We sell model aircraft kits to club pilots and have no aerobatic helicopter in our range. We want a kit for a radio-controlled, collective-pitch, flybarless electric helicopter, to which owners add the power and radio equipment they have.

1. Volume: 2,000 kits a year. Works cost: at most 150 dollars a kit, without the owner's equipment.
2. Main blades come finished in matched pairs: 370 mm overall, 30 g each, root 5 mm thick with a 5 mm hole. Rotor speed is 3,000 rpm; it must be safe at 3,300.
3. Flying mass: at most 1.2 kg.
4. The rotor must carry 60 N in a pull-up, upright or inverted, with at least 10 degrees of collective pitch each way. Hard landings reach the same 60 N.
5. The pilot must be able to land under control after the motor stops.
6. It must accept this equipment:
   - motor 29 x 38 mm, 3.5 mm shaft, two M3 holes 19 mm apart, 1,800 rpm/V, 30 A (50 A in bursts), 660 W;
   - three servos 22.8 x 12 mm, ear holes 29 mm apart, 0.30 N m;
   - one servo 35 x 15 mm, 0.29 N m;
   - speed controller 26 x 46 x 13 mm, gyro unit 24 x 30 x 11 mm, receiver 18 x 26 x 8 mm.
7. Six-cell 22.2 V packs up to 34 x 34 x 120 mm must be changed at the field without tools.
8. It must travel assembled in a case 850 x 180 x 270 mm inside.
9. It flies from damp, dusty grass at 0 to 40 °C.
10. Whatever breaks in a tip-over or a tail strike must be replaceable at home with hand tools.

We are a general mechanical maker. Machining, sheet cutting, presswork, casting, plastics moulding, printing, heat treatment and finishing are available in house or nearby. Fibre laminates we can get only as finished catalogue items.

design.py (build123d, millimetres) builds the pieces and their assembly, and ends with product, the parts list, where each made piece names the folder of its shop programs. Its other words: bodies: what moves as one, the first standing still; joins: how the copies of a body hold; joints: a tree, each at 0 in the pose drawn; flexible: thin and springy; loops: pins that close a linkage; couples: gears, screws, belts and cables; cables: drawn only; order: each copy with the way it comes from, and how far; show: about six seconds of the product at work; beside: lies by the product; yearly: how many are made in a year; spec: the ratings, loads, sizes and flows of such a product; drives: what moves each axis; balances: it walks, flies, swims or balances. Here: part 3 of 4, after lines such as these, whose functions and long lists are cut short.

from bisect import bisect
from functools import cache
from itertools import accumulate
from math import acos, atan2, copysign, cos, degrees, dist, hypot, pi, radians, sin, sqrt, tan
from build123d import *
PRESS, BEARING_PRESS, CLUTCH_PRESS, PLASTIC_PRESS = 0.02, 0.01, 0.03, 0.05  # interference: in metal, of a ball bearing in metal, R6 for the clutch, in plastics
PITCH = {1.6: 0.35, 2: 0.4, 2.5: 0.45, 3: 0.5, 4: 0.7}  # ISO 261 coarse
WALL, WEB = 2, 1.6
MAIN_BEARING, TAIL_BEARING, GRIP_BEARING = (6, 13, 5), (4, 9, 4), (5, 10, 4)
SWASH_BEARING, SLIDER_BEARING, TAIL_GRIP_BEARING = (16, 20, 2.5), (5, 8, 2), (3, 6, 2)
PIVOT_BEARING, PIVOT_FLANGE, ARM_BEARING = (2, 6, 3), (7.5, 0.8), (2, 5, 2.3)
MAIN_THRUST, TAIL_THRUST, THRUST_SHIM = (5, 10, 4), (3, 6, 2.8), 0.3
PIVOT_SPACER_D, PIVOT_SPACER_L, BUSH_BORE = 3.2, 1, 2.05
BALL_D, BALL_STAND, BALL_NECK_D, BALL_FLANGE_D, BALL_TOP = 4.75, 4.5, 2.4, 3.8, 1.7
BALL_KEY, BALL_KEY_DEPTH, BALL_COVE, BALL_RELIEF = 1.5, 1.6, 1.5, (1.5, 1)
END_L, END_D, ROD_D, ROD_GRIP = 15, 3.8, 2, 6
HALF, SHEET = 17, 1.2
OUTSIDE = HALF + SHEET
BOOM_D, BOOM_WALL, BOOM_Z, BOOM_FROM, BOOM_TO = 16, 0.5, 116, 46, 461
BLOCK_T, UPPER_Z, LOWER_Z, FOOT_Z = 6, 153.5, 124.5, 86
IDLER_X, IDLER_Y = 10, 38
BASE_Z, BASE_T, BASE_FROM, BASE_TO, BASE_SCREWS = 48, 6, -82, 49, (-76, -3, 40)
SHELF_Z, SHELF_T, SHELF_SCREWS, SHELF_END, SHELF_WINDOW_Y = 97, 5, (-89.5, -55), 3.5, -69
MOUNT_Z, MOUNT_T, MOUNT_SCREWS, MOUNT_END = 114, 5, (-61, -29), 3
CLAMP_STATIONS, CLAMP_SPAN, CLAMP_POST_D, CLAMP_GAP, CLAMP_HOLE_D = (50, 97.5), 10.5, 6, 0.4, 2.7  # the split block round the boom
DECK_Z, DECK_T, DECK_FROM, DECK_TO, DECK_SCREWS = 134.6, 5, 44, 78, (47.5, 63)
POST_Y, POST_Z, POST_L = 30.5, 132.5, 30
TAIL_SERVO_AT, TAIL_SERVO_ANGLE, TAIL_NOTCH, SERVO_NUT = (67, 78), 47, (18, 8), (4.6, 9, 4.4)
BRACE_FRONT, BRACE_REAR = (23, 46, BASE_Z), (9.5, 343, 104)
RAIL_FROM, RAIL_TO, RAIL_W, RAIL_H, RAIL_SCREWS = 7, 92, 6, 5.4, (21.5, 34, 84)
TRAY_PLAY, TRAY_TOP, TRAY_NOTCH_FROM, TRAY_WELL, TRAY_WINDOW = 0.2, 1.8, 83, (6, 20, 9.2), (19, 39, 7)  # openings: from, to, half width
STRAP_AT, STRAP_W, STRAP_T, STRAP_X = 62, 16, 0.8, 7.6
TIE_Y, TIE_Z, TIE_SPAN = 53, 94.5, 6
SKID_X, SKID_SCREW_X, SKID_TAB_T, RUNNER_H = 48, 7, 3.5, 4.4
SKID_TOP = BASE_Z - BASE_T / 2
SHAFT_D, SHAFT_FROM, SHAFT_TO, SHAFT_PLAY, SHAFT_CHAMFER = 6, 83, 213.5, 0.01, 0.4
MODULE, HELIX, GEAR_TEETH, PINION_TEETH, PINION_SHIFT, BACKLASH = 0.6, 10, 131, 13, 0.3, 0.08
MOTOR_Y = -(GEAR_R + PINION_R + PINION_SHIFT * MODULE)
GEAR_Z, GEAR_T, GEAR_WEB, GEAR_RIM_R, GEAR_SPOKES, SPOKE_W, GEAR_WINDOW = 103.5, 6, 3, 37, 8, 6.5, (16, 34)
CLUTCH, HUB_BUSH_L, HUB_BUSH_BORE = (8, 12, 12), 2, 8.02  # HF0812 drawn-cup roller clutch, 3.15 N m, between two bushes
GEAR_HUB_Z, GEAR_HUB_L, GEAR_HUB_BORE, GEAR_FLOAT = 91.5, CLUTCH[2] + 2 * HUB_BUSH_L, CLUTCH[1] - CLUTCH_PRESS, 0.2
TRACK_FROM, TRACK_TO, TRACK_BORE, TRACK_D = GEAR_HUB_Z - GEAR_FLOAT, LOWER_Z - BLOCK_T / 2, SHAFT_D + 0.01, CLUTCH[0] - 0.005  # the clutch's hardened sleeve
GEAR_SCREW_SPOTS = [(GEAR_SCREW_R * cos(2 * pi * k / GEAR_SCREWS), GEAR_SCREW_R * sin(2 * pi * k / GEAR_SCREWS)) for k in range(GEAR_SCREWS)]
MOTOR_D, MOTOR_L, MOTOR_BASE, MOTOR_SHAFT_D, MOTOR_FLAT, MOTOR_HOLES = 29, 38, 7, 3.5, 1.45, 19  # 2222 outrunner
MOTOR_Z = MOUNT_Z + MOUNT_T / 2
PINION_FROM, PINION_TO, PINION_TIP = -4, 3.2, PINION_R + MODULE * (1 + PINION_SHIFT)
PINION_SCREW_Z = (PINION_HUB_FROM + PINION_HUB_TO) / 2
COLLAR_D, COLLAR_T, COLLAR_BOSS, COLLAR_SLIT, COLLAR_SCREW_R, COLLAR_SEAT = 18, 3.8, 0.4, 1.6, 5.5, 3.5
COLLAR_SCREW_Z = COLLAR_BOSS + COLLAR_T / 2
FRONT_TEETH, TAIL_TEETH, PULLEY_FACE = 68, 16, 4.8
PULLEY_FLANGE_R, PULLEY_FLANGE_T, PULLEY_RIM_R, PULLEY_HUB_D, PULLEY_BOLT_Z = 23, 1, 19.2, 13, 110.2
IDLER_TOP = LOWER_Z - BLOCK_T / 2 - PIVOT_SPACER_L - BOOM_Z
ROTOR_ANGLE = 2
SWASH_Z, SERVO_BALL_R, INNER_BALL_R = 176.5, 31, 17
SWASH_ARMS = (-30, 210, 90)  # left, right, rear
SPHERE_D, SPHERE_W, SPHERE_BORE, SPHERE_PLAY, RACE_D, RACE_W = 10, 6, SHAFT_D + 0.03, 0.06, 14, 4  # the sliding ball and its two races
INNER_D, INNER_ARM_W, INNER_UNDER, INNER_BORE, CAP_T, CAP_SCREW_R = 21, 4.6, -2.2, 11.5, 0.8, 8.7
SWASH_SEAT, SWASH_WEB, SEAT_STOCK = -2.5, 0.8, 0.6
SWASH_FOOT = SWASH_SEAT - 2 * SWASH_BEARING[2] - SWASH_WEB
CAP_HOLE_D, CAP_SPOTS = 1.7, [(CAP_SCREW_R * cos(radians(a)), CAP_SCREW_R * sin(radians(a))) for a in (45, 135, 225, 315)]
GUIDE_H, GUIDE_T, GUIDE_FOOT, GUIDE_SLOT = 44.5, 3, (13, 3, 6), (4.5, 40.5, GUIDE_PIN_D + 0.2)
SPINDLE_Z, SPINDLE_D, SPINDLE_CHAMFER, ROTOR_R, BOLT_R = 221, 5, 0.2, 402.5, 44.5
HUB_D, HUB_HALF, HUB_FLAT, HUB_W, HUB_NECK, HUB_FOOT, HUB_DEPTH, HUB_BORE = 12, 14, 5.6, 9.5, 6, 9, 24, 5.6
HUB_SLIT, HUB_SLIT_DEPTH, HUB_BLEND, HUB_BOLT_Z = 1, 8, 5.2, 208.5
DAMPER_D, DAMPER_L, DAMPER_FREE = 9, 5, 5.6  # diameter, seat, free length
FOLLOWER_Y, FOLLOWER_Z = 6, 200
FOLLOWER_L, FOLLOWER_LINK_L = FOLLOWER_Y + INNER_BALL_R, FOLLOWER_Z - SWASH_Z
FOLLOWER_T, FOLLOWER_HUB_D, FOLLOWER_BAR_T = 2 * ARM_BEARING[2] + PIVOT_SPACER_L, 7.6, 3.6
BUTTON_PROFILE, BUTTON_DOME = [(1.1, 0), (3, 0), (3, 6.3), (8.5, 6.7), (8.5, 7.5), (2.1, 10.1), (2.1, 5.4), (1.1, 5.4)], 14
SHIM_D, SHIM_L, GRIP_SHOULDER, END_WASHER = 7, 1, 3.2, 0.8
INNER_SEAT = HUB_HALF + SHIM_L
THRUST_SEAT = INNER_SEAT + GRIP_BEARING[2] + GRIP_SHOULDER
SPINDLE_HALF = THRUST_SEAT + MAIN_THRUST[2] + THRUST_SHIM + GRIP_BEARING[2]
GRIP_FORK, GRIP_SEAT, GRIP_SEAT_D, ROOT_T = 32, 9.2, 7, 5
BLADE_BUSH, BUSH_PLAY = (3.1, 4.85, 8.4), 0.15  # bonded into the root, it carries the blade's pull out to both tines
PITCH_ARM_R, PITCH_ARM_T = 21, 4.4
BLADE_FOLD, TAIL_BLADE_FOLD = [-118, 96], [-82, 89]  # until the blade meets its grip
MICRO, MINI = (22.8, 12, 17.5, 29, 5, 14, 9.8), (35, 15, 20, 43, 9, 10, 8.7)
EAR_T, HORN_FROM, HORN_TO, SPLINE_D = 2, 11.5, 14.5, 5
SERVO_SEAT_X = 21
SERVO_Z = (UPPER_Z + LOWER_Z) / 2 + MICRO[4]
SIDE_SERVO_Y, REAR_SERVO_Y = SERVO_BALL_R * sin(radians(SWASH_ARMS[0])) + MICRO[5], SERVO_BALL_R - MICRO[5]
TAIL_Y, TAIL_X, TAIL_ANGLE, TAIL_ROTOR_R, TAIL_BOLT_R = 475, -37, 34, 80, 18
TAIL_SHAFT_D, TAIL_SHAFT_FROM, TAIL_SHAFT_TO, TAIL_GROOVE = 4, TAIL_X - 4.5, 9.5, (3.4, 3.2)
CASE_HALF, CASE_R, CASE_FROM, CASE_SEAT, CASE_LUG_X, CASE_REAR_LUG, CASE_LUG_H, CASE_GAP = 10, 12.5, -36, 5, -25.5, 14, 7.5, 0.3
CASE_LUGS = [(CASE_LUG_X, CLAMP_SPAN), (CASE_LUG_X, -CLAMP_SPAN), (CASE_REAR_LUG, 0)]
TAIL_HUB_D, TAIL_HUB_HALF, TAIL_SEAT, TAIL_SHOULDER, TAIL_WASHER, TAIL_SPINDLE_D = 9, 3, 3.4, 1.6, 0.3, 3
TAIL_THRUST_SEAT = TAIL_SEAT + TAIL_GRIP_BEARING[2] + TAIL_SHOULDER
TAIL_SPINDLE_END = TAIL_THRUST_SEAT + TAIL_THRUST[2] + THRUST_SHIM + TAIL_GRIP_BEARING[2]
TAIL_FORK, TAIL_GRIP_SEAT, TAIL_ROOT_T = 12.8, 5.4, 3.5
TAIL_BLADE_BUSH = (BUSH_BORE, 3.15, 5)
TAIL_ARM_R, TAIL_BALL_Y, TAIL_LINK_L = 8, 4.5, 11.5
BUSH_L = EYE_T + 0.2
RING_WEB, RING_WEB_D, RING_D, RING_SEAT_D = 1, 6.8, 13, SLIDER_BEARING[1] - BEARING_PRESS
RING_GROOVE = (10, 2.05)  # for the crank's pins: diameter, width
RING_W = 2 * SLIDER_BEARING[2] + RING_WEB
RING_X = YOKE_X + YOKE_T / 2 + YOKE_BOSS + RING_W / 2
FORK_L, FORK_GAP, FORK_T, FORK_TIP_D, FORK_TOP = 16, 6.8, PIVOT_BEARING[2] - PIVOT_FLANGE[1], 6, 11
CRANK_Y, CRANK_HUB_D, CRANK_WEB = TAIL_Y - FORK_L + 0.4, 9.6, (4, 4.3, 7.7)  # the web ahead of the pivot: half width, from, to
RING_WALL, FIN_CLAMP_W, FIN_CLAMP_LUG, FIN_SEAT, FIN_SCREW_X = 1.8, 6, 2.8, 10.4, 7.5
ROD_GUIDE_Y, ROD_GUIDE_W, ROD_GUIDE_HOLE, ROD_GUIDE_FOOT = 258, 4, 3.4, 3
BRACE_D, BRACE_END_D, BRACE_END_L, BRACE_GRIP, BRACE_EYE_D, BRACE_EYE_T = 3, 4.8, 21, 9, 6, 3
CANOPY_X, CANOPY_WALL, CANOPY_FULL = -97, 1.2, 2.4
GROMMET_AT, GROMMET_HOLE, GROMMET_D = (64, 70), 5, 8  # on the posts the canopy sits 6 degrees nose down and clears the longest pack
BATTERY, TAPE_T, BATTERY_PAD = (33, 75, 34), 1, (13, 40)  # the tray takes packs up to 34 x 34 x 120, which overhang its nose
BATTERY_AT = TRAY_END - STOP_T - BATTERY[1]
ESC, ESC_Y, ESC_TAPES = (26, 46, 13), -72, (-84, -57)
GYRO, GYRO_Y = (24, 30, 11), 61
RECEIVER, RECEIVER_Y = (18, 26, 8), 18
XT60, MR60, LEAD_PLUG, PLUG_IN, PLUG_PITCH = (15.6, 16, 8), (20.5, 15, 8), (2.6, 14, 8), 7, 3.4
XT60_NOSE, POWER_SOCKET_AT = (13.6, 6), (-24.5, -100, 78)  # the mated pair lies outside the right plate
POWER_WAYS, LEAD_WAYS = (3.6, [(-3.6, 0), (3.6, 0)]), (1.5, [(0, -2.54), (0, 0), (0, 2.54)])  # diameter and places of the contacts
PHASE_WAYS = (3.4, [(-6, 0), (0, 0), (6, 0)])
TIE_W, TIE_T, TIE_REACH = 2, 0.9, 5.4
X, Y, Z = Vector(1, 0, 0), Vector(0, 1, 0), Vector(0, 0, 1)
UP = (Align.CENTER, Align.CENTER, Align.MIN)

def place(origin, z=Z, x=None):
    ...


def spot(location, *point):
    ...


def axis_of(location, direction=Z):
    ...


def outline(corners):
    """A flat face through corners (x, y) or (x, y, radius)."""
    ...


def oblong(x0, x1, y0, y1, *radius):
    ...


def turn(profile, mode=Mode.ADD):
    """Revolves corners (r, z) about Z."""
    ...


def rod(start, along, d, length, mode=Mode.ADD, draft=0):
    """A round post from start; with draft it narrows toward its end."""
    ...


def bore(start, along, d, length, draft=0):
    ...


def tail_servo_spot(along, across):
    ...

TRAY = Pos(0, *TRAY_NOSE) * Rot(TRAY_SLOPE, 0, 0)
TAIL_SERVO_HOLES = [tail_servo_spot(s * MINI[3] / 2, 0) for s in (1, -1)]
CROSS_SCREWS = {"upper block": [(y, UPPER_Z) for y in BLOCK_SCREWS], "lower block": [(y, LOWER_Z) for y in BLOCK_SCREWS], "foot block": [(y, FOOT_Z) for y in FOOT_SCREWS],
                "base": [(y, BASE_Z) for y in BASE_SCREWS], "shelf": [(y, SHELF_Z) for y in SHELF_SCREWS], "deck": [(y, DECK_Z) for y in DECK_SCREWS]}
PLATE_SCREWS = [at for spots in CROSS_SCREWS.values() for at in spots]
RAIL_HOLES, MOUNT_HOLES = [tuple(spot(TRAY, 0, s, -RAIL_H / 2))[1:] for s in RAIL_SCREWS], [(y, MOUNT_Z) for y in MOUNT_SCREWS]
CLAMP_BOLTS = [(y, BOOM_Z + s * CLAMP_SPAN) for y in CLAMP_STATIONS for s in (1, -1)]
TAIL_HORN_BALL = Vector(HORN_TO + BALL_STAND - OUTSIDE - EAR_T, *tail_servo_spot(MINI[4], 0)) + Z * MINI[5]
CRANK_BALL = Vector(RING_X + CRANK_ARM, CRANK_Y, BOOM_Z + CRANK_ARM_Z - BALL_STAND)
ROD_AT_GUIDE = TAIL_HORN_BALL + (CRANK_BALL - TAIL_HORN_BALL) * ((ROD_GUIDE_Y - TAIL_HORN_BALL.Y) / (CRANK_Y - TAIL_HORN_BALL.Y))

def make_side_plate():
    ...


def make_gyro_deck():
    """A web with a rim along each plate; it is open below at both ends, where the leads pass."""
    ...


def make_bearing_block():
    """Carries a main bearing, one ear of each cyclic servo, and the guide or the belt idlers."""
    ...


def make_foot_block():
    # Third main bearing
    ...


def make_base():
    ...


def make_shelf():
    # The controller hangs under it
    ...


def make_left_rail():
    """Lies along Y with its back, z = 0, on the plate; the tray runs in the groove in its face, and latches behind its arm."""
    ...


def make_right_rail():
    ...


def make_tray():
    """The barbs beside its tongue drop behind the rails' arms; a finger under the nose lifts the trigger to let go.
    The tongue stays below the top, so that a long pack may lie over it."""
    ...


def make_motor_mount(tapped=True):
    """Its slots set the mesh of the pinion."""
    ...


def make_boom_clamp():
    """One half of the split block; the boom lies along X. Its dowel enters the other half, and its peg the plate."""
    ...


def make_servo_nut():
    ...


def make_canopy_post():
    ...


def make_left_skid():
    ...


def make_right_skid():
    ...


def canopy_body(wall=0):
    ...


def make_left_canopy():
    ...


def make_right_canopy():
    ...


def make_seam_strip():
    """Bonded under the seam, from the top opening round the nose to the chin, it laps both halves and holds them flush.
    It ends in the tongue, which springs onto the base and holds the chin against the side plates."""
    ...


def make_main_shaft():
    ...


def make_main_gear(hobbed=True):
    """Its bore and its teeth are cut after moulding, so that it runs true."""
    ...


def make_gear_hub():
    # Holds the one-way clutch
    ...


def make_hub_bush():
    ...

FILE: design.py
def make_motor_stator():
    with BuildPart() as stator:
        turn([(0, 0), (MOTOR_D / 2 - 1.5, 0), (MOTOR_D / 2, 1.5), (MOTOR_D / 2, MOTOR_BASE), (MOTOR_D / 2 - 3.3, MOTOR_BASE), (MOTOR_D / 2 - 3.3, MOTOR_L - 5), (0, MOTOR_L - 5)])
        bore((0, 0, 0), Z, MOTOR_SHAFT_D + 0.03, MOTOR_L)
        for s in (1, -1):
            bore((s * MOTOR_HOLES / 2, 0, 0), Z, 3, 5)
    return stator.part


def make_motor_rotor():
    r, end = MOTOR_D / 2, GEAR_Z + PINION_FROM - MOTOR_Z
    with BuildPart() as rotor:
        turn([(0, MOTOR_L - 4.8), (r - 3, MOTOR_L - 4.8), (r - 3, MOTOR_BASE + 0.4), (r, MOTOR_BASE + 0.4), (r, MOTOR_L - 3.5), (r - 3, MOTOR_L - 1), (4, MOTOR_L - 1), (3, MOTOR_L), (0, MOTOR_L)])
        rod((0, 0, end), Z, MOTOR_SHAFT_D - SHAFT_PLAY, MOTOR_L - 2 - end)
        extrude(Pos(0, 0, end) * oblong(MOTOR_FLAT, r, -2, 2), -end - 0.5, mode=Mode.SUBTRACT)
        with PolarLocations(r - 6.5, 6):
            with Locations((0, 0, MOTOR_L - 6)):
                Cylinder(2.3, 6, align=UP, mode=Mode.SUBTRACT)
    return rotor.part


def make_servo_case(size):
    length, width, depth, spacing, shaft, _, top = size
    with BuildPart() as case:
        with Locations((-shaft, 0, -depth)):
            Box(length, width, depth + top, align=UP)
        fillet(case.edges().filter_by(Axis.Z), 1)
        extrude(oblong(-shaft - spacing / 2 - 2.6, spacing / 2 + 2.6 - shaft, -width / 2, width / 2, 1.5), EAR_T)
        for s in (1, -1):
            bore((s * spacing / 2 - shaft, 0, 0), Z, 2.1, EAR_T)
        rod((0, 0, top), Z, 9, 0.8)
        bore((0, 0, top - 5), Z, SPLINE_D + 0.04, 6)
    return case.part


def make_servo_horn(size):
    """The splined output with its horn and screw."""
    reach, top = size[5:]
    with BuildPart() as horn:
        rod((0, 0, top - 4.95), Z, SPLINE_D, HORN_TO - top)
        extrude(Pos(0, 0, HORN_FROM) * outline([(0, 3), (0, -3), (reach + 2.3, -2.1, 2), (reach + 2.3, 2.1, 2)]), HORN_TO - HORN_FROM)
        rod((0, 0, HORN_FROM - 0.7), Z, 7.4, HORN_TO - HORN_FROM + 0.7)
        rod((0, 0, top - 1), Z, SPLINE_D, 3)
        rod((0, 0, HORN_TO), Z, 4, 1, draft=20)
        bore((reach, 0, HORN_FROM), Z, 2, HORN_TO - HORN_FROM)
    return horn.part


def brick(size, radius):
    with BuildPart() as part:
        Box(*size, align=UP)
        fillet(part.edges(), radius)
    return part.part


def make_tape(width, length):
    with BuildPart() as tape:
        Box(width, length, TAPE_T, align=UP)
    return tape.part


def make_strap():
    def loop(t):
        half, top, slot = BATTERY[0] / 2 + t, TAPE_T + BATTERY[2] + t, STRAP_X - STRAP_T / 2 + t
        side = [(half, top, 2 + t), (half, TAPE_T - t, 1 + t), (slot, TAPE_T - t), (slot, -TRAY_TOP - t)]
        return Plane.XZ * outline(side + [(-x, *rest) for x, *rest in reversed(side)])
    with BuildPart() as strap:
        extrude(loop(STRAP_T), STRAP_W / 2, both=True)
        extrude(loop(0), STRAP_W, both=True, mode=Mode.SUBTRACT)
    return strap.part


def make_controller():
    """With cooling ribs underneath and an MR60 socket in its top."""
    with BuildPart() as esc:
        add(brick(ESC, 1))
        with GridLocations(3.5, 0, 6, 1):
            Box(1.6, ESC[1] - 14, 1.6, align=UP, mode=Mode.SUBTRACT)
        with Locations((0, SHELF_WINDOW_Y - ESC_Y, ESC[2] - PLUG_IN)):
            Box(MR60[0] - PLASTIC_PRESS, MR60[2], PLUG_IN, align=UP, mode=Mode.SUBTRACT)
    return esc.part


GYRO_PORTS = [(k - 2.5) * PLUG_PITCH for k in range(6)]


def make_gyro():
    with BuildPart() as gyro:
        add(brick(GYRO, 1))
        with Locations(*[(x, (GYRO[1] - PLUG_IN) / 2, GYRO[2] / 2) for x in GYRO_PORTS]):
            Box(LEAD_PLUG[0] - PLASTIC_PRESS, PLUG_IN, LEAD_PLUG[2], mode=Mode.SUBTRACT)
    return gyro.part


def make_plug(size, way_d, ways):
    """Two bevelled corners key it."""
    with BuildPart() as plug:
        Box(*size)
        chamfer(plug.edges().filter_by(Axis.Y).group_by(Axis.Z)[-1], 0.6)
        for x, z in ways:
            bore((x, -size[1] / 2, z), Y, way_d, size[1])
    return plug.part


def make_power_plug():
    """Its nose points along +Y."""
    with BuildPart() as plug:
        add(make_plug(XT60, *POWER_WAYS))
        with BuildSketch(Plane.XZ.offset(-XT60[1] / 2)):
            Rectangle(XT60[0] + 1, XT60[2] + 1)
            Rectangle(*XT60_NOSE, mode=Mode.SUBTRACT)
        extrude(amount=PLUG_IN, mode=Mode.SUBTRACT)
    return plug.part


def make_power_socket():
    with BuildPart() as socket:
        add(make_plug(XT60, *POWER_WAYS))
        with Locations((0, (PLUG_IN - XT60[1]) / 2, 0)):
            Box(XT60_NOSE[0] - PLASTIC_PRESS, PLUG_IN, XT60_NOSE[1], mode=Mode.SUBTRACT)
    return socket.part


def make_cable_tie():
    half = TIE_SPAN / 2
    with BuildPart() as tie:
        extrude(oblong(-TIE_REACH - TIE_T, SHEET + TIE_T, -half - TIE_T / 2, half + TIE_T / 2, 0.3 + TIE_T), TIE_W / 2, both=True)
        extrude(oblong(-TIE_REACH, SHEET, TIE_T / 2 - half, half - TIE_T / 2, 0.3), TIE_W, both=True, mode=Mode.SUBTRACT)
    return tie.part


def make_grommet():
    r, neck, gap = GROMMET_D / 2, GROMMET_HOLE / 2, CANOPY_WALL / 2 + 0.1
    with BuildPart() as grommet:
        turn([(1.5, -2), (r, -2, 0.6), (r, -gap), (neck, -gap), (neck, gap), (r, gap), (r, 2, 0.6), (1.5, 2)])
    return grommet.part


# ================================================================ layout: where each copy stands, what it moves with and how it goes in
# Screws, balls and plain nuts on metal threads go in with thread locker; threads in nylon lock themselves.
PLACES, AT, BODIES = {}, {}, {"frame": []}
JOINS, JOINTS, LOOPS, DRIVES = [], [], [], []


def lay(piece, body, location):
    """Stands one more copy of a piece on a body, and gives its name."""
    PLACES.setdefault(piece, []).append(location)
    name = f"{piece}-{len(PLACES[piece])}"
    AT[name] = location
    BODIES.setdefault(body, []).append(name)
    return name


def put(what, way=None, travel=20):
    step = {"put": what if isinstance(what, list) else [what]}
    return step if way is None else {**step, "from": tuple(way), "travel": travel}


def fit(piece, body, location, travel=20, side=1):
    """The step for a new copy that goes in along its own axis."""
    return put(lay(piece, body, location), axis_of(location) * side, travel)


def first(step):
    return step["put"][0]


def group(name, steps, way=None, travel=40):
    return [{"group": name, "steps": steps}, put("@" + name, way, travel)]


def bearing(kind, housing, outer_body, inner_body, location, side=1, travel=20):
    """The step for a ball bearing that is pressed into its housing."""
    outer, inner = lay(f"{kind} outer ring", outer_body, location), lay(f"{kind} inner ring", inner_body, location)
    JOINS.append([outer, housing, "press"])
    return put([outer, inner], axis_of(location) * side, travel)


def joint(name, kind, on, moves, at, axis, **more):
    JOINTS.append({"name": name, "type": kind, "on": on, "moves": moves, "at": tuple(at), "axis": tuple(axis), **more})


def ball(body, centre, stud, piece="Link ball"):
    return fit(piece, body, place(centre - stud * BALL_STAND, stud), 10)


def horn_ball(body, centre, stud, horn_way):
    """A nut is held behind a servo's horn, and the ball is screwed through both."""
    return [put(lay("Nut M2", body, place(centre - stud * (BALL_STAND + HORN_TO - HORN_FROM), -stud)), horn_way, 10), ball(body, centre, stud)]


def toward(start, end, across):
    """At start, with Y toward end and Z as near to across as it can be."""
    along = (end - start).normalized()
    z = (across - along * across.dot(along)).normalized()
    return place(start, z, along.cross(z))


def link_joints(body, on, start, stud, to, end):
    joint(body, "ball", on, body, start, stud, range=[-20, 20])
    LOOPS.append({"between": [body, to], "type": "ball", "at": tuple(end), "axis": tuple(stud)})


def rod_link(body, piece, start, start_stud, end, end_stud):
    """A threaded rod between two ball ends, built aside; gives its steps and both ends."""
    along = (end - start).normalized()
    wire = lay(piece, body, place(start + along * (END_L - ROD_GRIP), along))
    ends = [lay("Ball end", body, toward(start, end, start_stud)), lay("Ball end", body, toward(end, start, end_stud))]
    return [put(wire), put(ends[0], -along, 10), put(ends[1], along, 10)], ends


def pivot(lever, lever_body, post_body, at):
    """One end of a follower arm; the Z of at points inward from its outer face. Gives the steps that fill it, and the name of the spacer behind it."""
    width = ARM_BEARING[2]
    steps = [bearing("Arm bearing", lever, lever_body, post_body, at, -1), fit("Pivot spacer", post_body, at * Pos(0, 0, width), 8),
             bearing("Arm bearing", lever, lever_body, post_body, at * Pos(0, 0, FOLLOWER_T - width))]
    return steps, lay("Pivot spacer", post_body, at * Pos(0, 0, FOLLOWER_T))


def grip_stack(pieces, thrust, grip, body, rotor, inner_seat, thrust_seat):
    """The steps that fill a grip. The blade's pull goes from its shoulder through the thrust bearing, the shim and the outer bearing's inner ring to the spindle's screw."""
    radial, race, cage, shim = pieces
    steps = [bearing(radial, grip, body, rotor, inner_seat, -1),
             put([lay(race, body, thrust_seat), lay(cage, rotor, thrust_seat * Pos(0, 0, thrust[2] / 4))], axis_of(thrust_seat), 35)]
    JOINS.append([first(steps[-1]), grip, "press"])
    return steps + [fit(shim, rotor, thrust_seat * Pos(0, 0, thrust[2]), 35), bearing(radial, grip, body, rotor, thrust_seat * Pos(0, 0, thrust[2] + THRUST_SHIM), travel=35)]


def servo(name, kind, size, case_at, horn_way, inward):
    """A servo's case and output, and the centre of the ball on its horn."""
    out = axis_of(case_at)
    case, horn = lay(f"{kind} servo case", "frame", case_at), lay(f"{kind} servo output", name, place(case_at.position, out, horn_way))
    centre = case_at.position + horn_way * size[5] + out * (HORN_FROM - BALL_STAND if inward else HORN_TO + BALL_STAND)
    travel, rated, speed = (45, 0.3, 1000) if size is MICRO else (32, 0.29, 1330)
    joint(name, "hinge", "frame", name, spot(case_at, 0, 0, size[6]), horn_way.cross(Z if size is MICRO else Y), range=[-travel, travel])
    DRIVES.append({"joint": name, "by": [case, horn], "rated": rated, "peak": rated, "speed": speed})  # a servo is sold by its stall torque
    return [case, horn], centre


def ears(case_at, size, z):
    return [spot(case_at, s * size[3] / 2 - size[4], 0, z) for s in (1, -1)]


def plate_screws(s, spots, piece="Frame screw"):
    return [fit(piece, "frame", place((s * OUTSIDE, y, z), X * s)) for y, z in spots]


def side_frame(s):
    plate = lay("Side plate", "frame", place((s * (HALF + SHEET / 2) - SHEET / 2, 0, 0), X, Y))
    rail = lay("Left rail" if s > 0 else "Right rail", "frame", TRAY * place((s * HALF, 0, -RAIL_H / 2), X * -s, Z * s))
    return [put(plate), fit("Canopy post", "frame", place((s * OUTSIDE, POST_Y, POST_Z), X * s)), fit("Screw M2x6", "frame", place((s * HALF, POST_Y, POST_Z), X * -s)),
            put(rail, X * -s), *plate_screws(s, RAIL_HOLES)]


def cross_piece(name, steps):
    """It is stood on the right plate and screwed to it at once."""
    return group(name, steps, X) + plate_screws(-1, CROSS_SCREWS[name])


def block(piece, location):
    name = lay(piece, "frame", location)
    return [put(name), bearing("Main bearing", name, "frame", "main rotor", location * Pos(0, 0, BLOCK_T / 2 - MAIN_BEARING[2]))]


def taped(piece, tape, carrier, location):
    pad, unit = fit(tape, "frame", location), fit(piece, "frame", location * Pos(0, 0, TAPE_T))
    JOINS.extend([[first(pad), carrier, "glue"], [first(unit), first(pad), "glue"]])
    return [pad, unit]


ROTOR = Rot(0, 0, ROTOR_ANGLE)
SWASH = Pos(0, 0, SWASH_Z)
HEAD = ROTOR * Pos(0, 0, SPINDLE_Z)
BLADES = (("rear", Rot()), ("front", Rot(0, 0, 180)))
# The tail rotor's frame: Z along the shaft toward the case, Y along the upper blade, X toward its leading edge.
TAIL = Pos(TAIL_X, TAIL_Y, BOOM_Z) * Rot(TAIL_ANGLE, 0, 0) * place((0, 0, 0), X, Y)
TAIL_AXIS = Pos(0, TAIL_Y, BOOM_Z) * place((0, 0, 0), X, Y)
joint("main rotor", "hinge", "frame", "main rotor", Z * UPPER_Z, -Z)
joint("motor", "hinge", "frame", "motor", (0, MOTOR_Y, MOTOR_Z + 10), -Z)
joint("tail rotor", "hinge", "frame", "tail rotor", TAIL_AXIS.position, -X)


def airframe():
    """The blocks' screws get their last turn when the main shaft has lined up the bearings, and the clamp's nuts when the belt is taut."""
    steps = group("right side", side_frame(-1) + tail_servo())
    steps += cross_piece("upper block", block("Bearing block", Pos(0, 0, UPPER_Z)))
    lower = block("Bearing block", Pos(0, 0, LOWER_Z) * Rot(0, 180, 0))
    for s, name in ((1, "left idler"), (-1, "right idler")):
        axle = Pos(s * IDLER_X, IDLER_Y, BOOM_Z)
        idler = lay("Idler", name, axle)
        seats = [axle * Pos(0, 0, IDLER_TOP - k * PIVOT_BEARING[2]) for k in (2, 1)]
        lower.append(fit("Pivot spacer", "frame", axle * Pos(0, 0, IDLER_TOP), side=-1))
        lower += group(name, [put(idler), *(bearing("Pivot bearing", idler, name, "frame", seat_at) for seat_at in seats)], -Z)
        lower.append(fit("Screw 2x12", "frame", place(seats[0].position, -Z)))
        joint(name, "hinge", "frame", name, axle.position, -Z)
    steps += cross_piece("lower block", lower)
    steps += cross_piece("foot block", block("Foot block", Pos(0, 0, FOOT_Z)))
    base, shelf = lay("Base", "frame", Pos(0, 0, BASE_Z)), lay("Controller shelf", "frame", Pos(0, 0, SHELF_Z))
    steps += cross_piece("base", [put(base), *taped("Receiver", "Receiver tape", base, Pos(0, RECEIVER_Y, BASE_Z + WEB / 2))])
    under = SHELF_Z - SHELF_T / 2 - TAPE_T
    pads, esc = [lay("Controller tape", "frame", Pos(0, y, under)) for y in ESC_TAPES], lay("Controller", "frame", Pos(0, ESC_Y, under - ESC[2]))
    JOINS.extend([pad, piece, "glue"] for pad in pads for piece in (shelf, esc))
    steps += cross_piece("shelf", [put(shelf), put(pads, -Z), put(esc, -Z)])
    steps += [put(lay("Motor mount", "frame", Pos(0, MOTOR_Y, MOUNT_Z)), X), *plate_screws(-1, MOUNT_HOLES, "Screw M2x6")]
    steps += [fit("Boom clamp", "frame", place((0, sum(CLAMP_STATIONS) / 2, BOOM_Z), X * s, Y), side=s) for s in (-1, 1)]
    steps += [put(lay("Gyro deck", "frame", Pos(0, 0, DECK_Z)), X), *plate_screws(-1, CROSS_SCREWS["deck"])]
    steps += [*group("left side", side_frame(1) + servo_nuts(OUTSIDE, "Frame screw"), X), *plate_screws(1, PLATE_SCREWS), *plate_screws(1, MOUNT_HOLES, "Screw M2x6")]
    for y, z in CLAMP_BOLTS:
        steps += [fit("Screw M2.5x40", "frame", place((OUTSIDE, y, z), X), 45), fit("Nut M2.5", "frame", place((-OUTSIDE, y, z), -X))]
    for s, piece in ((1, "Left skid"), (-1, "Right skid")):
        steps.append(put(lay(piece, "frame", Pos()), -Z))
        steps += [fit("Screw 2x8", "frame", place((s * SKID_SCREW_X, y, SKID_TOP - SKID_TAB_T), -Z)) for y in BASE_SCREWS[::2]]
    return steps


def main_drive():
    """Gear, sleeve and pulley go in as one through the plate's window and into the belt's loop, before the shaft; the motor comes from above."""
    wheel = Pos(0, 0, GEAR_Z) * Rot(0, 0, -90 + 360 / GEAR_TEETH * 32.5)
    carrier = wheel * Pos(0, 0, GEAR_HUB_Z - GEAR_Z)
    hub = lay("Gear hub", "main rotor", carrier)
    inside = [fit(piece, "main rotor", carrier * Pos(0, 0, z)) for piece, z in (("Hub bush", 0), ("One-way clutch", HUB_BUSH_L), ("Hub bush", GEAR_HUB_L - HUB_BUSH_L))]
    gear = [put(hub), *inside, fit("Main gear", "main rotor", wheel), *(fit("Screw M2x6", "main rotor", wheel * Pos(x, y, GEAR_WEB / 2)) for x, y in GEAR_SCREW_SPOTS)]
    belt_line = ROTOR * Pos(0, 0, BOOM_Z) * Rot(0, 0, -90)
    pulley, cover = lay("Front pulley", "main rotor", belt_line), fit("Pulley cover", "main rotor", belt_line * Pos(0, 0, PULLEY_FACE / 2))
    gear += [fit("Clutch sleeve", "main rotor", ROTOR * Pos(0, 0, TRACK_FROM), 35, -1), *group("front pulley", [put(pulley), cover], Z, 20)]
    steps = [*group("main gear", gear, X, 70), fit("Main shaft", "main rotor", ROTOR, 90), fit("Screw M2x16", "main rotor", ROTOR * place((PULLEY_HUB_D / 2, 0, PULLEY_BOLT_Z), X)),
             fit("Lock nut M2", "main rotor", ROTOR * place((-PULLEY_HUB_D / 2, 0, PULLEY_BOLT_Z), -X, Z), 5)]
    JOINS.extend([*([first(step), hub, "press"] for step in inside), [first(cover), pulley, "glue"]])
    JOINS.append(["One-way clutch-1", "Clutch sleeve-1", "clamp"])
    face, mesh = Pos(0, MOTOR_Y, MOTOR_Z), Pos(0, MOTOR_Y, GEAR_Z) * Rot(0, 0, 90 - 360 / PINION_TEETH * 6)
    motor = [put([lay("Motor stator", "frame", face), lay("Motor rotor", "motor", mesh * Pos(0, 0, MOTOR_Z - GEAR_Z))]),
             fit("Pinion", "motor", mesh, 20, -1), fit("Set screw M2.5x3", "motor", mesh * place((MOTOR_FLAT + 3, 0, PINION_SCREW_Z), X))]
    steps += [{"group": "motor", "steps": motor}, {"put": ["@motor"], "path": [[0, -1.4, 0], [0, 0, 65]]}]
    return steps + [fit("Screw M3x8", "frame", face * place((s * MOTOR_HOLES / 2, 0, -MOUNT_T), -Z)) for s in (1, -1)]


def servo_nuts(x, screw, ear_t=0):
    """Both plates carry the nuts for the tail servo's ears, on their left faces."""
    steps, along = [], Vector(0, *tail_servo_spot(1, 0)) - (0, *TAIL_SERVO_AT)
    for y, z in TAIL_SERVO_HOLES:
        steps += [fit("Servo nut", "frame", place((x, y, z), X, along), 5), fit(screw, "frame", place((x - SHEET - ear_t, y, z), -X))]
    return steps


def tail_servo():
    case_at = place((-OUTSIDE - EAR_T, *tail_servo_spot(MINI[4], 0)), X, (0, cos(radians(TAIL_SERVO_ANGLE)), sin(radians(TAIL_SERVO_ANGLE))))
    unit = [put(servo("tail servo", "Tail", MINI, case_at, Z, False)[0]), *horn_ball("tail servo", TAIL_HORN_BALL, X, Z),
            fit("Ball end", "tail rod", toward(TAIL_HORN_BALL, CRANK_BALL, X), 8)]
    return group("tail servo", unit, Vector(0, 1, -1).normalized(), 50) + servo_nuts(-HALF, "Screw 2x8", EAR_T)


def boom():
    tube = lay("Boom", "frame", place((0, BOOM_FROM, BOOM_Z), Y, X))
    guide = lay("Rod guide", "frame", toward(Vector(0, ROD_GUIDE_Y, BOOM_Z), Vector(0, 2 * ROD_GUIDE_Y, 2 * BOOM_Z) - ROD_AT_GUIDE, Y))
    clamp = lay("Fin clamp", "frame", place((0, BRACE_REAR[1], BOOM_Z), -Y, X))
    JOINS.extend([[guide, tube, "glue"], [clamp, tube, "clamp"], ["Boom clamp-1", tube, "clamp"], ["Boom clamp-2", tube, "clamp"]])
    return group("boom", [put(tube), put(guide, Y, 215), put(clamp, Y, 130)], Y, 65)


def braces():
    steps = []
    for s in (1, -1):
        front, rear = (Vector(s * x, y, z) for x, y, z in (BRACE_FRONT, BRACE_REAR))
        along, name = (rear - front).normalized(), f"{'left' if s > 0 else 'right'} brace"
        normal = X.cross(along).normalized() * s
        stay = lay("Brace", "frame", place(front + along * (BRACE_END_L - BRACE_GRIP), along))
        ends = [lay("Brace end", "frame", toward(a, b, normal)) for a, b in ((front, rear), (rear, front))]
        JOINS.extend([end, stay, "glue"] for end in ends)
        steps += [fit("Brace spacer", "frame", place((s * OUTSIDE, *BRACE_FRONT[1:]), X * s)), *group(name, [put(stay), put(ends[0], -along), put(ends[1], along)], X * s),
                  fit("Screw 2x12", "frame", place(front + X * (s * BRACE_EYE_T / 2), X * s))]
    reach, seat_at = BRACE_REAR[0] + BRACE_EYE_T / 2, Pos(0, BRACE_REAR[1], BOOM_Z + FIN_SEAT)
    steps += [fit("Screw M2x25", "frame", place((reach, *BRACE_REAR[1:]), X), 30), fit("Nut M2", "frame", place((-reach, *BRACE_REAR[1:]), -X))]
    return steps + [fit("Level fin", "frame", seat_at), *(fit("Frame screw", "frame", seat_at * Pos(s * FIN_SCREW_X, 0, SHEET)) for s in (1, -1))]


def tail_drive():
    right, left = lay("Right tail case", "frame", TAIL_AXIS), lay("Left tail case", "frame", TAIL_AXIS)
    JOINS.extend([half, "Boom-1", "clamp"] for half in (right, left))
    spin = TAIL * Pos(0, 0, -TAIL_X)
    shaft = [put(lay("Tail shaft", "tail rotor", spin)), fit("Tail pulley", "tail rotor", spin), fit("Spring pin", "tail rotor", spin * place((0, -4, 0), Y), 12),
             fit("Tail pulley flange", "tail rotor", spin)]
    JOINS.extend([piece, "Tail shaft-1", "press"] for piece in ("Spring pin-1", "Tail pulley flange-1"))
    steps = group("right case", [put(right), bearing("Tail bearing", right, "frame", "tail rotor", TAIL_AXIS * Pos(0, 0, -CASE_SEAT - TAIL_BEARING[2]))], -X)
    steps += group("tail shaft", shaft, X, 55) + [{"put": [lay("Belt", "frame", Pos(0, 0, BOOM_Z))], "in_place": "threaded"}]
    steps += group("left case", [put(left), bearing("Tail bearing", left, "frame", "tail rotor", TAIL_AXIS * Pos(0, 0, CASE_SEAT), -1)], X)
    steps += [fit("Screw 2x12", "frame", TAIL_AXIS * Pos(*CASE_LUGS[2], CASE_LUG_H)), fit("Upright fin", "frame", place((CASE_HALF, 0, 0), X, Y))]
    return steps + [fit("Screw 2x16", "frame", TAIL_AXIS * Pos(x, y, CASE_HALF + SHEET)) for x, y in CASE_LUGS[:2]] + [fit("Frame screw", "frame", TAIL_AXIS * Pos(CASE_LUG_X, 0, CASE_HALF + SHEET))]


def tail_rotor():
    middle, yoke_at = TAIL_AXIS * Pos(0, 0, RING_X), TAIL * Pos(0, 0, TAIL_LINK_L)
    ring = lay("Slider ring", "slider ring", middle)
    slider = [put(ring), *(bearing("Slider bearing", ring, "slider ring", "tail slider", middle * Pos(0, 0, z), side) for z, side in ((-RING_W / 2, -1), (RING_WEB / 2, 1))),
              fit("Slider sleeve", "tail slider", place(spot(middle, 0, 0, RING_W / 2), -X), 15, -1), fit("Pitch yoke", "tail slider", yoke_at, 15, -1)]
    JOINS.append(["Pitch yoke-1", "Slider sleeve-1", "press"])  # with retaining compound
    joint("tail slider", "turn-slide", "tail rotor", "tail slider", middle.position, X, range={"slide": [-4.7, 4.7], "turn": [-10, 10]})
    joint("slider ring", "hinge", "tail slider", "slider ring", middle.position, X)
    steps = group("tail slider", slider, -X, 30)

    hub_at = TAIL * place((0, 0, 0), Y, -X)
    hub, links = [put(lay("Tail hub", "tail rotor", hub_at))], []
    for name, half in (("upper", Rot()), ("lower", Rot(0, 0, 180))):
        arm, body, link = TAIL * half, f"{name} tail grip", f"{name} tail link"
        out, grip = axis_of(arm, Y), lay("Tail grip", body, arm)
        centre, hinge = spot(arm, TAIL_ARM_R, TAIL_BALL_Y, 0), spot(arm, TAIL_ARM_R, TAIL_BALL_Y, TAIL_LINK_L)
        inner, thrust, end = (place(arm.position + out * y, out) for y in (TAIL_SEAT, TAIL_THRUST_SEAT, TAIL_SPINDLE_END))
        stack = grip_stack(("Tail grip bearing", "Tail thrust race", "Tail thrust cage and race", "Tail thrust shim"), TAIL_THRUST, grip, body, "tail rotor", inner, thrust)
        hub += [*group(body, [put(grip), *stack], out), fit("Washer M2", "tail rotor", end), fit("Button screw M2x5", "tail rotor", end * Pos(0, 0, TAIL_WASHER))]
        wing = f"{name} tail blade"
        blade_copy, bush = lay("Tail blade", wing, arm), fit("Tail blade bush", wing, arm * Pos(0, TAIL_BOLT_R, -TAIL_BLADE_BUSH[2] / 2))
        JOINS.append([first(bush), blade_copy, "glue"])
        links += [{"put": [lay("Tail link", link, toward(centre, hinge, out))], "path": [tuple(axis_of(arm, X) * 6.5), (-30, 0, 0)]},
                  ball(body, centre, -out), fit("Link bush", "tail slider", place(hinge - out * BUSH_L / 2, out)),
                  fit("Screw M2x8", "tail slider", place(hinge + out * BUSH_L / 2, out)), *group(wing, [put(blade_copy), bush], out, 20),
                  fit("Tail blade bolt", body, arm * place((0, TAIL_BOLT_R, -TAIL_GRIP_SEAT), -Z)), fit("Lock nut M2", body, arm * Pos(0, TAIL_BOLT_R, TAIL_GRIP_SEAT), 4)]
        joint(f"{wing} fold", "hinge", body, wing, spot(arm, 0, TAIL_BOLT_R, 0), axis_of(arm), range=TAIL_BLADE_FOLD, holds_by=[grip, blade_copy])
        joint(f"{name} tail pitch", "hinge", "tail rotor", body, thrust.position, out, range=[-38, 38])
        joint(link, "hinge", "tail slider", link, hinge, out)
        LOOPS.append({"between": [link, body], "type": "ball", "at": tuple(centre), "axis": tuple(out)})
    steps += group("tail hub", hub, -X, 15) + [fit("Set screw M2.5x3", "tail rotor", hub_at * place((TAIL_GROOVE[0] / 2 + 3, 0, 0), X))] + links

    crank_at, reach = Pos(RING_X, CRANK_Y, BOOM_Z), FORK_GAP + PIVOT_BEARING[2]
    crank = lay("Bell crank", "bell crank", crank_at)
    jaws = [bearing("Crank bearing", crank, "bell crank", "frame", crank_at * place(way * FORK_GAP, way)) for way in (Z, -Z)]
    steps += [*group("bell crank", [put(crank), *jaws], -Y, 30), fit("Screw M2x25", "frame", crank_at * Pos(0, 0, reach), 30), fit("Lock nut M2", "frame", crank_at * place(Z * -reach, -Z), 10)]
    steps += [fit("Crank pin", "bell crank", crank_at * place(Y * FORK_L + way * FORK_TOP, way), 10) for way in (Z, -Z)]
    joint("bell crank", "hinge", "frame", "bell crank", crank_at.position, Z)
    LOOPS.append({"between": ["slider ring", "bell crank"], "type": "slot", "at": tuple(spot(crank_at, 0, FORK_L, (RING_D + RING_GROOVE[0]) / 4)), "axis": tuple(Z), "along": tuple(Y)})

    along = (CRANK_BALL - TAIL_HORN_BALL).normalized()
    link_joints("tail rod", "tail servo", TAIL_HORN_BALL, X, "bell crank", CRANK_BALL)
    return steps + [fit("Tail rod", "tail rod", place(TAIL_HORN_BALL + along * (END_L - ROD_GRIP), along), 400),
                    put(lay("Ball end", "tail rod", toward(CRANK_BALL, TAIL_HORN_BALL, -Z)), along, 10), ball("bell crank", CRANK_BALL, -Z)]

def swashplate():
    clamp = Pos(0, 0, UPPER_Z + BLOCK_T / 2) * Rot(0, 0, 45)
    steps = group("collar", [put(lay("Collar", "main rotor", clamp)), fit("Screw M2x8", "main rotor", clamp * place((COLLAR_SEAT, -COLLAR_SCREW_R, COLLAR_SCREW_Z), X))], Z, 65)
    JOINS.append(["Collar-1", "Main shaft-1", "clamp"])
    turning = SWASH * ROTOR
    outer, inner = lay("Swash outer ring", "swash outer", SWASH), lay("Swash inner ring", "swash inner", turning)
    top = [put(inner), fit("Swash race", "swash inner", SWASH * Rot(180, 0, 0), side=-1), fit("Swash ball", "swash ball", SWASH), fit("Swash race", "swash inner", SWASH),
           fit("Swash cap", "swash inner", turning * Pos(0, 0, RACE_W / 2)),
           *(fit("Screw M1.6x3", "swash inner", turning * Pos(x, y, RACE_W / 2 + CAP_T)) for x, y in CAP_SPOTS)]
    for name, half in BLADES:
        out, lead = axis_of(ROTOR * half, Y), axis_of(ROTOR * half, X)
        top += [ball("swash inner", SWASH.position + radial * INNER_BALL_R, radial, "Short ball") for radial in (lead, -out)]
        top.append(fit("Follower link", f"{name} follower link", place(SWASH.position - out * INNER_BALL_R, -out, lead), 8))
    plate = [put(outer), *(bearing("Swash bearing", outer, "swash outer", "swash inner", SWASH * Pos(0, 0, z), side)
                           for z, side in ((SWASH_FOOT, -1), (SWASH_SEAT - SWASH_BEARING[2], 1))), *group("swash top", top, Z)]
    JOINS.extend([f"Swash bearing inner ring-{k}", inner, "glue"] for k in (1, 2))  # retaining compound
    JOINS.extend([f"Swash race-{k}", inner, "press"] for k in (1, 2))
    joint("collective", "slide", "main rotor", "swash ball", SWASH.position, Z, range=[-4.5, 4.5])
    joint("cyclic", "ball", "swash ball", "swash inner", SWASH.position, Z, range=[-12, 12])
    joint("swash bearing", "hinge", "swash inner", "swash outer", SWASH.position, Z)
    # The guide pin runs in the guide's slot and also slides along itself, so the point is taken near the plate's centre
    LOOPS.append({"between": ["frame", "swash outer"], "type": "slot", "at": (0, 1, SWASH_Z), "axis": tuple(Y), "along": tuple(Z)})
    steps += group("swashplate", plate, Z, 55)

    cases = [(SERVO_SEAT_X, SIDE_SERVO_Y, X), (-SERVO_SEAT_X, SIDE_SERVO_Y, -X), (-HALF - EAR_T, REAR_SERVO_Y, X)]
    for name, (x, y, out), angle in reversed(list(zip(("left", "right", "rear"), cases, SWASH_ARMS))):
        rear, body, link = name == "rear", f"{name} servo", f"{name} link"
        case_at, radial = place((x, y, SERVO_Z), out, Z), Vector(cos(radians(angle)), sin(radians(angle)), 0)
        top = SWASH.position + radial * SERVO_BALL_R
        parts, foot = servo(body, "Cyclic", MICRO, case_at, Y if rear else -Y, not rear)
        unit = [put(parts), *horn_ball(body, foot, X if rear else -out, Y if rear else -Y)]
        link_joints(link, body, foot, X if rear else -out, "swash outer", top)
        if rear:
            steps += [{"group": body, "steps": unit}, {"put": ["@" + body], "path": [[0, -8, 0], [-45, 0, 0]]}]
            steps += [fit("Frame screw", "frame", place(ear, -X)) for ear in ears(case_at, MICRO, 0)]
            steps += [{"group": link, "steps": rod_link(link, "Rear rod", foot, X, top, Y)[0]}, {"put": ["@" + link], "path": [[4, 0, 0], [0, -3, 0], [0, 0, 45]]}]
            steps.append(ball("swash outer", top, radial, "Guide ball"))
        else:
            link_at = toward(foot, top, out + radial)
            steps += [ball("swash outer", top, radial), fit("Servo link", link, link_at, 8), {"group": body, "steps": unit}, {"put": ["@" + body], "path": [tuple(axis_of(link_at) * 4), tuple(out * 35)]}]
            steps += [fit("Frame screw", "frame", place(ear, out)) for ear in ears(case_at, MICRO, EAR_T)]
    seat_at = Vector(0, IDLER_Y, UPPER_Z + BLOCK_T / 2)
    steps.append(put(lay("Swash guide", "frame", place(seat_at, -Y, X)), Y))
    return steps + [fit("Screw 2x8", "frame", Pos(seat_at + Vector(s * IDLER_X, 0, GUIDE_FOOT[1]))) for s in (1, -1)]


def head():
    steps, after = [put(lay("Head housing", "main rotor", HEAD))], []
    for _, half in BLADES:
        steps.append(fit("Damper", "main rotor", HEAD * half * place((0, HUB_HALF - DAMPER_FREE, 0), Y)))
    steps.append(fit("Spindle", "main rotor", HEAD * place((0, 0, 0), Y), 50))
    for name, half in BLADES:
        arm, body = HEAD * half, f"{name} grip"
        out, lead = axis_of(arm, Y), axis_of(arm, X)
        on_spindle = lambda y: place(arm.position + out * y, out)
        grip = lay("Main grip", body, arm)
        stack = grip_stack(("Grip bearing", "Thrust race", "Thrust cage and race", "Thrust shim"), MAIN_THRUST, grip, body, "main rotor", on_spindle(INNER_SEAT), on_spindle(THRUST_SEAT))
        steps += [fit("Spindle spacer", "main rotor", on_spindle(HUB_HALF)), *group(body, [put(grip), *stack], out), fit("Spindle washer", "main rotor", on_spindle(SPINDLE_HALF), 30),
                  fit("Screw M4x8", "main rotor", on_spindle(SPINDLE_HALF + END_WASHER), 35)]
        joint(f"{name} blade pitch", "hinge", "main rotor", body, on_spindle(THRUST_SEAT).position, out, range=[-20, 20])

        # The follower arm on this blade's leading side reaches across the shaft to the ball under the other blade.
        follower, knee = f"{name} follower arm", f"{name} follower link"
        seat_at = place(lead * (HUB_W / 2 + PIVOT_SPACER_L + FOLLOWER_T) + out * FOLLOWER_Y + Z * FOLLOWER_Z, -lead, -out.cross(-lead))
        far, swash_ball = seat_at * Pos(0, FOLLOWER_L, 0), SWASH.position - out * INNER_BALL_R
        lever = lay("Follower arm", follower, seat_at)
        (near_end, near_spacer), (far_end, far_spacer) = pivot(lever, follower, "main rotor", seat_at), pivot(lever, follower, knee, far)
        after += [put(near_spacer, lead), put(far_spacer, lead), *group(follower, [put(lever), *near_end, *far_end], lead, 20),
                  fit("Screw M2x16", "main rotor", place(seat_at.position, lead)), fit("Screw 2x12", knee, place(far.position, lead))]
        joint(follower, "hinge", "main rotor", follower, spot(seat_at, 0, 0, FOLLOWER_T / 2), lead)
        joint(knee, "hinge", follower, knee, spot(far, 0, 0, FOLLOWER_T / 2), lead)
        LOOPS.append({"between": [knee, "swash inner"], "type": "ball", "at": tuple(swash_ball), "axis": tuple(out)})

        link, foot, top = f"{name} pitch link", SWASH.position + lead * INNER_BALL_R, arm.position + lead * PITCH_ARM_R
        parts, ends = rod_link(link, "Pitch rod", foot, lead, top, -out)
        after += [*group(link, parts, axis_of(AT[ends[0]]), 15), ball(body, top, -out)]
        link_joints(link, "swash inner", foot, lead, body, top)
    button = HEAD * Pos(0, 0, HUB_FLAT)
    steps += [fit("Head button", "main rotor", button), fit("Screw M2x8", "main rotor", button * Pos(0, 0, BUTTON_PROFILE[-1][1]))]
    bolt = fit("Screw M2x12", "main rotor", ROTOR * place((0, HUB_NECK, HUB_BOLT_Z), Y), 14)
    return group("head", steps, Z, 25) + [bolt] + after


def blades():
    steps = []
    for (name, half), grip in zip(BLADES, ("Main grip-1", "Main grip-2")):
        arm, body, wing = HEAD * half, f"{name} grip", f"{name} blade"
        blade_copy, bush = lay("Main blade", wing, arm), fit("Blade bush", wing, arm * Pos(0, BOLT_R, -BLADE_BUSH[2] / 2))
        JOINS.append([first(bush), blade_copy, "glue"])
        steps += [*group(wing, [put(blade_copy), bush], axis_of(arm, Y), 25), fit("Blade bolt", body, arm * Pos(0, BOLT_R, GRIP_SEAT), 25),
                  fit("Lock nut M3", body, arm * place((0, BOLT_R, -GRIP_SEAT), -Z), 8)]
        joint(f"{wing} fold", "hinge", body, wing, spot(arm, 0, BOLT_R, 0), Z, range=BLADE_FOLD, holds_by=[grip, blade_copy])
    return steps


GYRO_AT = Pos(0, GYRO_Y, DECK_Z + DECK_T / 2)
GYRO_PLUGS = [spot(GYRO_AT, x, (GYRO[1] + LEAD_PLUG[1]) / 2 - PLUG_IN, TAPE_T + GYRO[2] / 2) for x in GYRO_PORTS]
ESC_MIDDLE = Vector(0, ESC_Y, SHELF_Z - SHELF_T / 2 - TAPE_T - ESC[2] / 2)
MOTOR_PLUG = Vector(0, SHELF_WINDOW_Y, ESC_MIDDLE.Z + ESC[2] / 2 + MR60[1] / 2 - PLUG_IN)
POWER_SOCKET = place(POWER_SOCKET_AT, -X, Z)
POWER_PLUG = POWER_SOCKET * Pos(0, PLUG_IN - XT60[1], 0)


def electrics():
    steps = taped("Gyro unit", "Gyro tape", "Gyro deck-1", GYRO_AT)
    for centre in GYRO_PLUGS:
        steps.append(put(lay("Lead plug", "frame", Pos(centre)), Y, 10))
        JOINS.append([first(steps[-1]), "Gyro unit-1", "press"])
    steps += [put(lay("Motor plug", "frame", place(MOTOR_PLUG, -Y, X)), Z, 70), {"put": [lay("Cable tie", "frame", Pos(HALF, TIE_Y, TIE_Z))], "in_place": "tied"}]
    JOINS.extend([["Motor plug-1", "Controller-1", "press"], ["Cable tie-1", "Side plate-2", "tie"]])
    tray = lay("Battery tray", "frame", TRAY * Pos(0, 0, -RAIL_H / 2))
    pad = fit("Battery pad", "frame", TRAY * Pos(0, (TRAY_WINDOW[1] + TRAY_NOTCH_FROM) / 2, 0))
    pack = [put(tray), pad, fit("Battery", "frame", TRAY * Pos(0, BATTERY_AT + BATTERY[1] / 2, TAPE_T)), {"put": [lay("Battery strap", "frame", TRAY * Pos(0, STRAP_AT, 0))], "in_place": "tied"}]
    JOINS.extend([[first(pad), tray, "glue"], ["Battery-1", first(pad), "glue"], [tray, "Left rail-1", "snap"], [tray, "Right rail-1", "snap"], ["Battery strap-1", "Battery-1", "tie"]])
    socket, plug = lay("Battery socket", "frame", POWER_SOCKET), lay("Battery plug", "frame", POWER_PLUG)
    JOINS.append([plug, socket, "press"])
    return steps + [put(socket, -X), *group("battery", pack, axis_of(TRAY, -Y), 100), put(plug, -Y, 10)]


def canopy():
    floor = place((CANOPY_X, 0, 0), X, Y)
    left, right = lay("Left canopy half", "frame", floor), lay("Right canopy half", "frame", floor)
    strip = lay("Seam strip", "frame", floor)
    JOINS.extend([[left, right, "glue"], [strip, left, "glue"], [strip, right, "glue"]])
    steps = [put(left), put(strip, -X), put(right, -X)]
    skin, normal = max(canopy_body().find_intersection_points(Axis((*GROMMET_AT, 0), Z)), key=lambda hit: hit[0].Z)
    for s, half in ((1, left), (-1, right)):
        steps.append(fit("Grommet", "frame", floor * place((*GROMMET_AT, s * (skin.Z - CANOPY_WALL / 2)), (normal.X, normal.Y, s * normal.Z))))
        JOINS.append([first(steps[-1]), half, "snap"])
    return group("canopy", steps, -X, 60)


ORDER = airframe() + boom() + tail_drive() + main_drive() + braces() + tail_rotor() + swashplate() + head() + blades() + electrics() + canopy()

# ================================================================ materials and catalogue names
NYLON = {"material": "PA6-GF30", "finish": "black plastic"}
TOUGH = {"material": "PA6", "finish": "black plastic"}
WHITE = {"material": "PA6", "finish": "white plastic"}
ORANGE = {"material": "PA6-GF30", "finish": "#ff6a28 plastic"}
SHELL = {"material": "ABS", "finish": "white plastic"}
ACETAL = {"material": "acetal (POM)", "finish": "black plastic"}
ALLOY = {"material": "aluminium 6061-T6", "finish": "aluminium"}
BLACK_ALLOY = {"material": "aluminium 6061-T6", "finish": "black anodised"}
RED_ALLOY = {"material": "aluminium 6061-T6", "finish": "red anodised"}
BRASS = {"material": "brass C360", "finish": "brass"}
PLATED_BRASS = {"material": "brass C360", "finish": "nickel"}
STAINLESS = {"material": "stainless steel 303", "finish": "stainless steel"}
WIRE = {"material": "stainless steel 304", "finish": "stainless steel"}
SHAFT = {"material": "alloy steel 42CrMo4", "finish": "steel"}
RACE_STEEL = {"material": "bearing steel 100Cr6", "finish": "steel"}
BLACK_STEEL = {"material": "alloy steel 42CrMo4", "finish": "blackened steel"}
MOTOR = "brushless outrunner motor 2222 1800 rpm/V 22.2 V 30 A (50 A peak) 660 W"
CYCLIC_SERVO, TAIL_SERVO = "micro servo 6 V 0.30 N m 0.06 s/60 deg with horn", "mini tail servo 6 V 0.29 N m 0.045 s/60 deg with horn"


def tapped_hole(d, mouth, run):
    return {"male": False, "d": d, "pitch": PITCH[d], "from": tuple(mouth), "to": tuple(Vector(mouth) + Vector(run))}


def tapped(holes):
    return [tapped_hole(size, start, Vector(along) * depth) for start, along, size, depth, _ in holes]


def male(start, end, pitch=PITCH[2], d=2):
    return {"male": True, "d": d, "pitch": pitch, "from": (0, 0, start), "to": (0, 0, end)}


def rod_threads(length):
    return [male(0, ROD_GRIP + 1), male(length - ROD_GRIP - 1, length)]


def stud_thread(length):
    return [male(-BALL_RELIEF[1], -length)]


def black(name):
    return {"bought": name, "finish": "blackened steel"}


def thread_former(length):
    return {**black(f"thread-forming socket head screw for plastics 2 x {length}"), "material": "steel", "threads": [male(0, -length, -0.6)]}


def steel(name, **more):
    return {"bought": name, "material": "steel", "finish": "steel", **more}


def rubber(name, **more):
    return {"bought": name, "material": "rubber", "finish": "black rubber", **more}


def foam(name):
    return {"bought": name, "material": "foam", "finish": "black rubber"}


def unit(name, grams, **more):
    return {"bought": name, "finish": "black plastic", "grams": grams, **more}


def headings(leaving, points, arriving):
    return [way.normalized() for way in (Vector(leaving), *((c - b).normalized() + (b - a).normalized() for a, b, c in zip(points, points[1:], points[2:])), Vector(arriving))]


def lead(d, colour, leaving, points, arriving):
    """A wire on the frame through points."""
    points = [Vector(p) for p in points]
    return {"d": d, "finish": f"{colour} rubber", "through": [["frame", tuple(p), tuple(way)] for p, way in zip(points, headings(leaving, points, arriving))]}


def gyro_lead(port, leaving, points, under_deck=True, d=0.9):
    """The three cores of a flat lead: ground, 6 V and signal. They part to enter the plug of a port from behind."""
    plug = GYRO_PLUGS[port] + Y * LEAD_PLUG[1] / 2
    line = [*map(Vector, points), *[plug + (0, -6, -11.2), plug + (0, 2, -11.2), plug + (0, 9, -5.6)] * under_deck]
    across = [Z]
    for way in headings(leaving, [*line, plug], -Y)[-2::-1]:
        across.append((across[-1] - way * across[-1].dot(way)).normalized())
    return [lead(d, colour, leaving, [*(p + side * (k - 1) * (d + 0.1) for p, side in zip(line, across[:0:-1])), plug + Z * z, plug + (0, -LEAD_PLUG[1] - 0.5, z)], -Y)
            for k, (colour, (_, z)) in enumerate(zip(("black", "#7a1a14", "#3a3a3a"), LEAD_WAYS[1]))]


# Electrics: the kit's buyer fits them.
# 22.2 V: battery, 90 A, through two 14 AWG leads and the XT60 pair to the controller, 50 A. The pair is the isolator, and hangs on free leads where two hands can part it.
#   A flight pack has no fuse: the controller cuts off on overload, heat and low voltage, and the pack is charged off the model.
#   Motor, 30 A and 50 A peak: three 14 AWG phase wires and the MR60 plug. The controller's governor holds the rotor at 3,000 rpm from the motor's back EMF.
# 6 V: the controller's regulator, 5 A, through its 22 AWG three-core lead to port 6 of the gyro unit; the throttle signal returns in the same lead.
#   Rear, tail, right and left servos, 1 A each at stall: ports 1 to 4. Receiver, 0.1 A: port 5. The rate sensors are in the gyro unit.
# Throttle hold on the transmitter, or loss of its signal, stops the motor.
POLES = ((-1, "red"), (1, "black"))
CABLES = [
    *(lead(3.4, colour, axis_of(TRAY, -Y), [*(spot(TRAY, x - s * 4, y, z) for x, y, z in ((-2, BATTERY_AT, 14), (-8, -1, 12))), spot(POWER_PLUG, 9 + s, -45 + 3 * s, -4 + s),
                                         *(spot(POWER_PLUG, s * 3.6 + up, y, 0) for up, y in ((-1, -26), (0, -XT60[1] / 2), (0, XT60[1] / 2)))], Y) for s, colour in POLES),
    *(lead(3.4, colour, Y, [ESC_MIDDLE + (-3 - s * 3, ESC[1] / 2, 0), (-6 - 2 * s, -35 - 2 * s, 78 + s), (-15, -40, 63 + 3 * s), (-24, -58, 65 + 2 * s),
                            *(spot(POWER_SOCKET, s * 3.6, y, 0) for y in (XT60[1] / 2, PLUG_IN - XT60[1] / 2))], -Y) for s, colour in POLES),
    *(lead(3.2, "black", -Y, [(x, MOTOR_Y - sqrt(MOTOR_D ** 2 / 4 - x ** 2), MOTOR_Z + 4), (x, SHELF_WINDOW_Y + 1, MOTOR_Z + 1.5), MOTOR_PLUG + (way, 0, MR60[1] / 2), MOTOR_PLUG + (way, 0, -MR60[1] / 2)], -Z)
      for x, (way, _) in zip((-3.4, 0, 3.4), PHASE_WAYS[1])),
    *gyro_lead(0, Y, [(-34, REAR_SERVO_Y + MICRO[1] / 2, 140), (-24, 52, 143), (-21, 84, 143.5), (-15, 92, 143.7)], under_deck=False),
    *gyro_lead(1, (0, 1, 1), [(-37, *tail_servo_spot(MINI[0] / 2, 0)), (-28, 92, 114), (-24, 96, 138), (-16, 98, 146), (-7, 95, 144.5)], under_deck=False),
    *gyro_lead(2, Y, [(-6.5, SIDE_SERVO_Y + MICRO[1] / 2, 129.6), (-6.5, 34, 129.6), (-5, 47, 132.3)]),
    *gyro_lead(3, Y, [(6.5, SIDE_SERVO_Y + MICRO[1] / 2, 129.6), (6.5, 34, 129.6), (5, 47, 132.3)]),
    *gyro_lead(4, Y, [(6, RECEIVER_Y + RECEIVER[1] / 2, 54), (11, 44, 64), (13, TIE_Y, TIE_Z), (12.6, 59, 114), (10, 64, 129)]),
    *gyro_lead(5, Y, [(10, ESC_Y + ESC[1] / 2, 85), (14.5, -28, 83), (14.6, 0, 76), (15, 42, 78), (15.4, TIE_Y, TIE_Z), (15.2, 60, 108), (14.5, 64, 120), (12, 69, 130)], d=1.3),
]


def copies(piece, shape):
    return [location * shape for location in PLACES[piece]]


if __name__ == "__main__":
    assembly = Compound(children=[
        *copies("Side plate", make_side_plate()),  # Side plate
        *copies("Gyro deck", make_gyro_deck()),  # Gyro deck
        *copies("Bearing block", make_bearing_block()),  # Bearing block
        *copies("Foot block", make_foot_block()),  # Foot block
        *copies("Base", make_base()),  # Base
        *copies("Controller shelf", make_shelf()),  # Controller shelf
        *copies("Left rail", make_left_rail()),  # Left rail
        *copies("Right rail", make_right_rail()),  # Right rail
        *copies("Battery tray", make_tray()),  # Battery tray
        *copies("Motor mount", make_motor_mount()),  # Motor mount
        *copies("Boom clamp", make_boom_clamp()),  # Boom clamp
        *copies("Servo nut", make_servo_nut()),  # Servo nut
        *copies("Canopy post", make_canopy_post()),  # Canopy post
        *copies("Left skid", make_left_skid()),  # Left skid
        *copies("Right skid", make_right_skid()),  # Right skid
        *copies("Left canopy half", make_left_canopy()),  # Left canopy half
        *copies("Right canopy half", make_right_canopy()),  # Right canopy half
        *copies("Seam strip", make_seam_strip()),  # Seam strip
        *copies("Main shaft", make_main_shaft()),  # Main shaft
        *copies("Main gear", make_main_gear()),  # Main gear
        *copies("Gear hub", make_gear_hub()),  # Gear hub
        *copies("Hub bush", make_hub_bush()),  # Hub bush
